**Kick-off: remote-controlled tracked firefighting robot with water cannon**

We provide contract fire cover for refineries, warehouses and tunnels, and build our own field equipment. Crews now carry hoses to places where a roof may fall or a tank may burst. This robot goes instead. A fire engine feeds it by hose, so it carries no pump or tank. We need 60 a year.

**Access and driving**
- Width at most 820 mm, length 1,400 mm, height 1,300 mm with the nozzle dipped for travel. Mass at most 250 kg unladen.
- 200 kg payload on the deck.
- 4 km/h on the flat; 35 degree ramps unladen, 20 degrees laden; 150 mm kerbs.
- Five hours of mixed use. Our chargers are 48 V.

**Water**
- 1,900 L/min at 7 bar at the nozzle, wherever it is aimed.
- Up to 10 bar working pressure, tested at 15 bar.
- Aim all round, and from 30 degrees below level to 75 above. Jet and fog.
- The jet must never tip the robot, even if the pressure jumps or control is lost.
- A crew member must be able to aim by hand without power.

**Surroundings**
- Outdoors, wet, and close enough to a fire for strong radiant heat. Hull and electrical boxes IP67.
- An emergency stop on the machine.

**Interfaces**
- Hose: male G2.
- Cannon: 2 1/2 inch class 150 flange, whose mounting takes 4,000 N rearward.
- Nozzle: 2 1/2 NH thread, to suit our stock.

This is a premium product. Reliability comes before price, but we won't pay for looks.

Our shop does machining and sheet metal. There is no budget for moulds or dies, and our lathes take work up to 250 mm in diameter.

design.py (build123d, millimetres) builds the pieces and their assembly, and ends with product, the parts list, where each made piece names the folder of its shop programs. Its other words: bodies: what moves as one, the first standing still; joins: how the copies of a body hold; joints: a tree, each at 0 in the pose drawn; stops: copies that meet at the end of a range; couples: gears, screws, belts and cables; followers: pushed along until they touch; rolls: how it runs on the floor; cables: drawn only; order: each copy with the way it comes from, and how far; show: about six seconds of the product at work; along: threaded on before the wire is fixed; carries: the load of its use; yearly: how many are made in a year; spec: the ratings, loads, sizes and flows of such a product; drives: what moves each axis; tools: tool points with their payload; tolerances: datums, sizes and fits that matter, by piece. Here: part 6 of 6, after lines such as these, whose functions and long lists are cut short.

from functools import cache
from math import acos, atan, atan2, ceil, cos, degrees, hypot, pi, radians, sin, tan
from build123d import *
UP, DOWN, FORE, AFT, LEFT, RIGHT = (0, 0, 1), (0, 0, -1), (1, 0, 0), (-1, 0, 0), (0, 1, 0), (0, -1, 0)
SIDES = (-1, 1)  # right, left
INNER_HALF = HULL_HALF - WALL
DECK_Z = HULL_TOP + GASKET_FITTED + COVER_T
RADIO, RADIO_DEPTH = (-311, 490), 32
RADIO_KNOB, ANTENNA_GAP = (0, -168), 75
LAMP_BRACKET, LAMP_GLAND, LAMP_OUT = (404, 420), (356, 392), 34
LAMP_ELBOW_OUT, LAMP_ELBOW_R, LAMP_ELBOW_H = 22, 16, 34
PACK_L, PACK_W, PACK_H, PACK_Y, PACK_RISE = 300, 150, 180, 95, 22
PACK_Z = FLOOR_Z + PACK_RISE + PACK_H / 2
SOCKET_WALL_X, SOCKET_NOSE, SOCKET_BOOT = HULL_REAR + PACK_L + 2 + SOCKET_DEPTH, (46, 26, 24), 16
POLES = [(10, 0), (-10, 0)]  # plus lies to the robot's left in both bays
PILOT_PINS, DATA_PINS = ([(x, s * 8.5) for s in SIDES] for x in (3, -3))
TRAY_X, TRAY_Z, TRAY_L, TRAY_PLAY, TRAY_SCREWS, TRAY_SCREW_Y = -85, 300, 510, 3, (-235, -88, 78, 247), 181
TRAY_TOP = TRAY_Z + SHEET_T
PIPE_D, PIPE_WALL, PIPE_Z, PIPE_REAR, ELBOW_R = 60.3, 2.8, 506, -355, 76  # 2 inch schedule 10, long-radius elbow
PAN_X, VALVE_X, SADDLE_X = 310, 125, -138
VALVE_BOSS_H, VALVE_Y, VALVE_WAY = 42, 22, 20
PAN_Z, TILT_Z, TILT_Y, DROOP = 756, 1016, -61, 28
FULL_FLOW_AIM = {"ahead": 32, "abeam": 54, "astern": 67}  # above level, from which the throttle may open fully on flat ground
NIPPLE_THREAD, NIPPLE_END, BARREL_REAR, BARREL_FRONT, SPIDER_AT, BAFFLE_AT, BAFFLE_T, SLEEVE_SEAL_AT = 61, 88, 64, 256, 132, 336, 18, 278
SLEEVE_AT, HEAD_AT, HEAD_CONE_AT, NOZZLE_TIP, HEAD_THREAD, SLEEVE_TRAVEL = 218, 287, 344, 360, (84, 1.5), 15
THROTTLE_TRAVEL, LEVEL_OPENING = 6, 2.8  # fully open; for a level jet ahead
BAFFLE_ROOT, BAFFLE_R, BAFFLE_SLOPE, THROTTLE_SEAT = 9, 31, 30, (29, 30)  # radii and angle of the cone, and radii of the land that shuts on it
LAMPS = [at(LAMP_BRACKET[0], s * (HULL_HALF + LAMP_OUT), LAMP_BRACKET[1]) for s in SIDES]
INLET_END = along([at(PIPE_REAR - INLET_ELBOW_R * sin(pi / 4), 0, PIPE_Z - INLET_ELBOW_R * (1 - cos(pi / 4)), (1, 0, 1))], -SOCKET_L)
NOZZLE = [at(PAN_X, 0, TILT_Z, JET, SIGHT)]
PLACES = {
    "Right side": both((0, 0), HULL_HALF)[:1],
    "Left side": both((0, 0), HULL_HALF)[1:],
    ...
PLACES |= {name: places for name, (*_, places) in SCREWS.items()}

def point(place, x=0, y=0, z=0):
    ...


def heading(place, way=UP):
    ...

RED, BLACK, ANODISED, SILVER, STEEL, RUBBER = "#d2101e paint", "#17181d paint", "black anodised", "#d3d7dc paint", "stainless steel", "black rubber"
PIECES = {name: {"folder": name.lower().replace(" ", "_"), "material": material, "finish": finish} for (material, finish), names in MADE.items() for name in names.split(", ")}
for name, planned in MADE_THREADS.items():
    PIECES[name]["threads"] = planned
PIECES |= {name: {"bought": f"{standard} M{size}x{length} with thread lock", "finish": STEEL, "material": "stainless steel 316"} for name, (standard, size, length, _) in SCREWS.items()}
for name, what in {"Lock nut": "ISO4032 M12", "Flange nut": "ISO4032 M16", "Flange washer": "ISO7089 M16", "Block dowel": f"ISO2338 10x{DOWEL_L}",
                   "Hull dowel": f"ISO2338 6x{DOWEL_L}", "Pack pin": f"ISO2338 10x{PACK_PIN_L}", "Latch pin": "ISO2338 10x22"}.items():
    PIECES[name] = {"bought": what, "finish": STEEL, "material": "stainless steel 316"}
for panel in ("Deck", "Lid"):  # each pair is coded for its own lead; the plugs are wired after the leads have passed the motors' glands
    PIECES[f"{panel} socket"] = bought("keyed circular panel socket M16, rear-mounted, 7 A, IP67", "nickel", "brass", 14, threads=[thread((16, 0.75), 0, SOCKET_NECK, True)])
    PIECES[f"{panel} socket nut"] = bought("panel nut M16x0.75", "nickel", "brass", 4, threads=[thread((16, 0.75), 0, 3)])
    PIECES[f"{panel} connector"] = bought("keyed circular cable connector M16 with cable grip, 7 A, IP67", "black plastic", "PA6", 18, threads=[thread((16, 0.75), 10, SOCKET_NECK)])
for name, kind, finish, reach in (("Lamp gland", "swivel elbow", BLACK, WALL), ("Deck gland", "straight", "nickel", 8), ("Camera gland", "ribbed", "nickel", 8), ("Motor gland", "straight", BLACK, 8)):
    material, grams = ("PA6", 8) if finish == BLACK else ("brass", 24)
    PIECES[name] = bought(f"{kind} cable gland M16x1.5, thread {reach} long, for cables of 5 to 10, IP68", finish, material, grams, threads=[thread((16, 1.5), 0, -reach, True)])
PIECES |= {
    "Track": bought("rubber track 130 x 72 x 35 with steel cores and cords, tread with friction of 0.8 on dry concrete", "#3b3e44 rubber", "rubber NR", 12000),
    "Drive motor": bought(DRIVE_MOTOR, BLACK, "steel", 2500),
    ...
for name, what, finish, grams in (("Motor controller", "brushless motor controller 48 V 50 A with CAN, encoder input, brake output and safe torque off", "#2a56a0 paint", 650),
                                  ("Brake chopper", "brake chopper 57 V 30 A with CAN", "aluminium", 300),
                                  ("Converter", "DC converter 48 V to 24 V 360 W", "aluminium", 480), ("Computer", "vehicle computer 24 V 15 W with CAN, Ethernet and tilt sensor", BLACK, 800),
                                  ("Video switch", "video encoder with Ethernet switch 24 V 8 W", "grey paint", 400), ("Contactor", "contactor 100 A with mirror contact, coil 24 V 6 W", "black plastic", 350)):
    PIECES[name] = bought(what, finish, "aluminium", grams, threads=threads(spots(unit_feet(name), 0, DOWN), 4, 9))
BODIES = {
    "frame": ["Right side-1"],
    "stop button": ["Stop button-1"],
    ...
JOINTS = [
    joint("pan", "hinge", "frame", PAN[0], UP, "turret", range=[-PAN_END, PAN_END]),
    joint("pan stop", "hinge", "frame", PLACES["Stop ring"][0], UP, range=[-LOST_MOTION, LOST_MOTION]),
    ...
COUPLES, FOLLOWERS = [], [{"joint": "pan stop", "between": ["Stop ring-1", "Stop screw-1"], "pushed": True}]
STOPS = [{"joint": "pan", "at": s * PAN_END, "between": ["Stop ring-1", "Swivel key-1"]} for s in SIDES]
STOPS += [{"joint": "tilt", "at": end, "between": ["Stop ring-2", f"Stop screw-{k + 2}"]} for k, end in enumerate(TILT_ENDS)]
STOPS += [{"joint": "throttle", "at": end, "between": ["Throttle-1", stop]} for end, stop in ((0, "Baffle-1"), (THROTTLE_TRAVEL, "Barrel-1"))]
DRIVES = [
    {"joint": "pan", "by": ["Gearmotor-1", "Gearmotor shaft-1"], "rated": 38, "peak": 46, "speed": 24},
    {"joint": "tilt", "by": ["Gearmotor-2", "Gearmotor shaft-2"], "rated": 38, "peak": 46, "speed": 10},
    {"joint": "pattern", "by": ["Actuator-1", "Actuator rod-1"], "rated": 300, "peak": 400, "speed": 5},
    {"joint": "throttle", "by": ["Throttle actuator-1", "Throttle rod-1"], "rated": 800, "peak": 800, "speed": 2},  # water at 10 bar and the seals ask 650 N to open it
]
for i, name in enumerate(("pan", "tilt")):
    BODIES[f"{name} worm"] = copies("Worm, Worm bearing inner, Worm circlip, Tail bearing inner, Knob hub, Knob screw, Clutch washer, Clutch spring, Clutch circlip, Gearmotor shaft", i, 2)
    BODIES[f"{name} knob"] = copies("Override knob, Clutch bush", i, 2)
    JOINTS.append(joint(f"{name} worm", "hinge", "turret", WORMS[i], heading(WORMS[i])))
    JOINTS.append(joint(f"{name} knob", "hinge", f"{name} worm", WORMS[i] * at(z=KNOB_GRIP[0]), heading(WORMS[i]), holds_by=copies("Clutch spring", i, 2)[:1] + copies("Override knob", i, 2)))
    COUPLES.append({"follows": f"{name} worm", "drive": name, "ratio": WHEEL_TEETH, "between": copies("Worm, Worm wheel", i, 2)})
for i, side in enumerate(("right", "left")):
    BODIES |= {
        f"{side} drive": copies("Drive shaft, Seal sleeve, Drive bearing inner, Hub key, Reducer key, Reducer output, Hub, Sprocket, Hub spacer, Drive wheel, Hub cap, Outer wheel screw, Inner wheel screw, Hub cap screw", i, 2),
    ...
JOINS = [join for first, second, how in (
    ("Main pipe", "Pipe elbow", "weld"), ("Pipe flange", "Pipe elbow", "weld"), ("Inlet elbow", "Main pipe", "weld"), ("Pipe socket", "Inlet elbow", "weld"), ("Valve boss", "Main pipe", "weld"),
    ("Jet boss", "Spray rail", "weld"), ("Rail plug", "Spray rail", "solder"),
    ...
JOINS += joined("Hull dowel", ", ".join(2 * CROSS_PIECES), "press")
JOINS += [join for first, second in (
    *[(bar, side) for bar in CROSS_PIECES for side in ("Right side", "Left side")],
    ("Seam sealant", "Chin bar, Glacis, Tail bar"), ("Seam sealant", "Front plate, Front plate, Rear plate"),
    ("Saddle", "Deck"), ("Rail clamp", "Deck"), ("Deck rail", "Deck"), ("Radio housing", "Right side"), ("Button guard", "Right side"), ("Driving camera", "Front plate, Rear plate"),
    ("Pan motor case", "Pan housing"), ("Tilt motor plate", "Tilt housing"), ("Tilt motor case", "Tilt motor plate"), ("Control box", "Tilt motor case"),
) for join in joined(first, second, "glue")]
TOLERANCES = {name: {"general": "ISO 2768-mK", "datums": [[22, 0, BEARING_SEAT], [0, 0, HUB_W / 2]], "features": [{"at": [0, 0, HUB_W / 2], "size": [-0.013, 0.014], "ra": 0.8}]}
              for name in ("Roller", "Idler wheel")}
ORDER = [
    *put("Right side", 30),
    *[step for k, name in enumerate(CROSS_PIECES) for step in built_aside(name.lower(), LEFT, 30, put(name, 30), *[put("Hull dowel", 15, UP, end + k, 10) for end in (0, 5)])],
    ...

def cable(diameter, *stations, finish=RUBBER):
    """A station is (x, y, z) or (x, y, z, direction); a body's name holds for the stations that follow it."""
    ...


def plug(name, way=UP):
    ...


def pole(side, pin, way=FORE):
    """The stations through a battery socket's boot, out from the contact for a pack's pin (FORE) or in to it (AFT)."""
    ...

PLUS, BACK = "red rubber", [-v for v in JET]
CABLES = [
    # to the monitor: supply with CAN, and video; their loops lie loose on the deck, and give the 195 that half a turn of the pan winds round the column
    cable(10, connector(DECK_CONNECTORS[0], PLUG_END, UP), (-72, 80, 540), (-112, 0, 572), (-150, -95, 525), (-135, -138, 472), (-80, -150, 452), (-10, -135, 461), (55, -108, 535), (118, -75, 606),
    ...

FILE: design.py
for i, s in enumerate(SIDES):
    out, inward, elbow, (hole_x, hole_y, _) = (0, s, 0), (0, -s, 0), PLACES["Lamp gland"][i], point(PLACES["Grommet"][i])
    CABLES += [
        cable(13, (VALVE_X, s * 48, PIPE_Z + VALVE_BOSS_H + VALVE_WAY, out), (88, s * 91, 525, (-0.64, -0.12 * s, -0.76)), (*point(PLACES["Hose union"][i], z=20), out), finish=STEEL),  # braided water hose
        cable(5, plug(("right lamp", "left lamp")[i]), (-20, s * 62, 385), (150, s * 130, 388), (310, s * 150, 390), (LAMP_GLAND[0], s * INNER_HALF, LAMP_GLAND[1], out),
              (*point(elbow, z=LAMP_ELBOW_OUT - LAMP_ELBOW_R), out), *[(*point(elbow, x, 0, LAMP_ELBOW_OUT), UP) for x in (LAMP_ELBOW_R, LAMP_ELBOW_H)],
              (*point(LAMPS[i], -34, s * (LAMP_ELBOW_OUT - LAMP_OUT), 22), (1, 0, 0.15))),
        # pack plus and minus, contactor to controller, phases, brake and encoder, safe torque off, CAN, antenna lead
        cable(6, *pole(s, POLES[0]), (hole_x + 3, hole_y + 4, TRAY_Z - 8, UP), (hole_x + 3, hole_y + 4, TRAY_TOP + 8, UP), (25, s * 45, 366), (76, s * 4, 369, inward), finish=PLUS),
        cable(6, *pole(s, POLES[1]), (hole_x + 3, hole_y - 4, TRAY_Z - 8, UP), (hole_x + 3, hole_y - 4, TRAY_TOP + 2, UP), (25, s * 100, 330, FORE)),
        cable(6, (104, s * 4, 371, out), (104, s * 78, 343, DOWN), finish=PLUS),
        cable(12, (155, s * 110, 322, FORE), (250, s * 62, 220, DOWN), finish="orange rubber"),
        cable(7, (155, s * 140, 322, FORE), (200, s * 125, 290), (182, s * 62, 218, DOWN)),
        cable(4, plug(("right torque", "left torque")[i]), (-18, s * 38, 350), (8, s * 62, 345), (40, s * 75, 325, out)),
        cable(4, (-185, -115 + 10 * i, 335, FORE), (-100, -112 + 10 * i, 340), (-15, -130 + 20 * i, 342), *[(20, -20, 346), (14, 55, 324), (4, 100, 345)] * i, (25, s * 125, 325, FORE)),
        cable(3, (RADIO[0] + s * 30, -238, RADIO[1] - 36, UP), (RADIO[0] + s * ANTENNA_GAP / 2, -238, RADIO[1] - 16, UP)),
        # the pack's pilot loop and its CAN pair
        cable(2, *pole(s, PILOT_PINS[0]), (SOCKET_WALL_X + SOCKET_BOOT + 9, s * PACK_Y + PILOT_PINS[0][0], PACK_Z, UP), *pole(s, PILOT_PINS[1], AFT)),
        *[cable(2, *pole(s, pin), *[(hole_x - 2 - 2.2 * k, hole_y - s * 9, z, UP) for z in (TRAY_Z - 8, TRAY_TOP + 8)], (-55, s * 48, 352 - 3 * k), (-128, 10 + s * 14, 352 - 3 * k),
                plug(("right pack", "left pack")[i], DOWN)) for k, pin in enumerate(DATA_PINS)],
    ]

product = {
    "name": "Tracked firefighting robot with water cannon",
    "yearly": 60,
    "pieces": PIECES,
    "bodies": BODIES,
    "joins": JOINS,
    "joints": JOINTS,
    "stops": STOPS,
    "couples": COUPLES,
    "drives": DRIVES,
    "followers": FOLLOWERS,
    # Each sprocket rolls on its track, not on the floor, and has its own motor; unequal speeds steer the robot
    "rolls": {"along": FORE, "wheels": [["right drive", "Sprocket-1"], ["left drive", "Sprocket-2"]], "driven_by": "right drive"},
    "tools": [{"on": "Deck-1", "at": [60, 0, DECK_Z], "payload_kg": 200}, {"on": "Baffle-1", "at": point(NOZZLE[0], z=BAFFLE_AT + BAFFLE_T), "payload_kg": 0}],
    "cables": CABLES,
    "tolerances": TOLERANCES,
    "order": ORDER,
    "show": [
        {"move": {"right drive": 180, "left drive": 180}, "seconds": 1.3},
        {"light": True, "move": {"tilt": DROOP + FULL_FLOW_AIM["astern"], "right spray valve": 90, "left spray valve": 90}, "seconds": 1.1},
        {"move": {"pan": 45, "pattern": SLEEVE_TRAVEL, "throttle": THROTTLE_TRAVEL}, "seconds": 1},
        {"move": {"pan": -45, "tilt": DROOP + FULL_FLOW_AIM["abeam"]}, "seconds": 1.1},
        {"move": {"pan": 0, "throttle": LEVEL_OPENING}, "seconds": 0.7},
        {"move": {"tilt": DROOP, "pattern": 0}, "seconds": 0.8},
    ],
    "carries": [{"on": ["Deck-1"], "newtons": 1960}],
    "spec": {
        "size": [None, 740, 1160], "grams": 200000,
        "volts": 48, "watts": 1200, "run_hours": 5, "use": "vehicle, outdoor, wet",  # five hours of mixed use; two at full power
        "ip": 67,  # of the hull and the boxes; the monitor's gear housings are sealed against spray, and drain
        "mates": [["Inlet-1", "G2"]],
        # Recoil limit: fully open, the jet pushes back with 170 N a bar. From both absolute encoders and its tilt sensor, the computer opens the throttle only so far that
        # 10 bar, or the measured pressure if that is more, gives 0.8 of the righting moment, and closes it before it lowers or swings the aim. So neither a step in
        # pressure nor a frozen aim tips the robot. Every aim is free: level, it passes 930 L/min at 7 bar ahead, 610 abeam and 560 astern; 1,900 from FULL_FLOW_AIM up.
        "loads": [{"on": "Monitor base-1", "newtons": 4000, "way": AFT}, {"on": "Barrel-1", "newtons": 1190, "way": heading(NOZZLE[0], DOWN)}, {"in": "Main pipe-1", "bar": 15}],
        "flows": [{"of": "water", "bar": 10, "in": point(INLET_END[0], z=-44), "out": point(NOZZLE[0], BAFFLE_R + 3, 0, BAFFLE_AT + BAFFLE_T - 2), "open": {"throttle": THROTTLE_TRAVEL}, "shut": {"throttle": 0}}],
    },
}
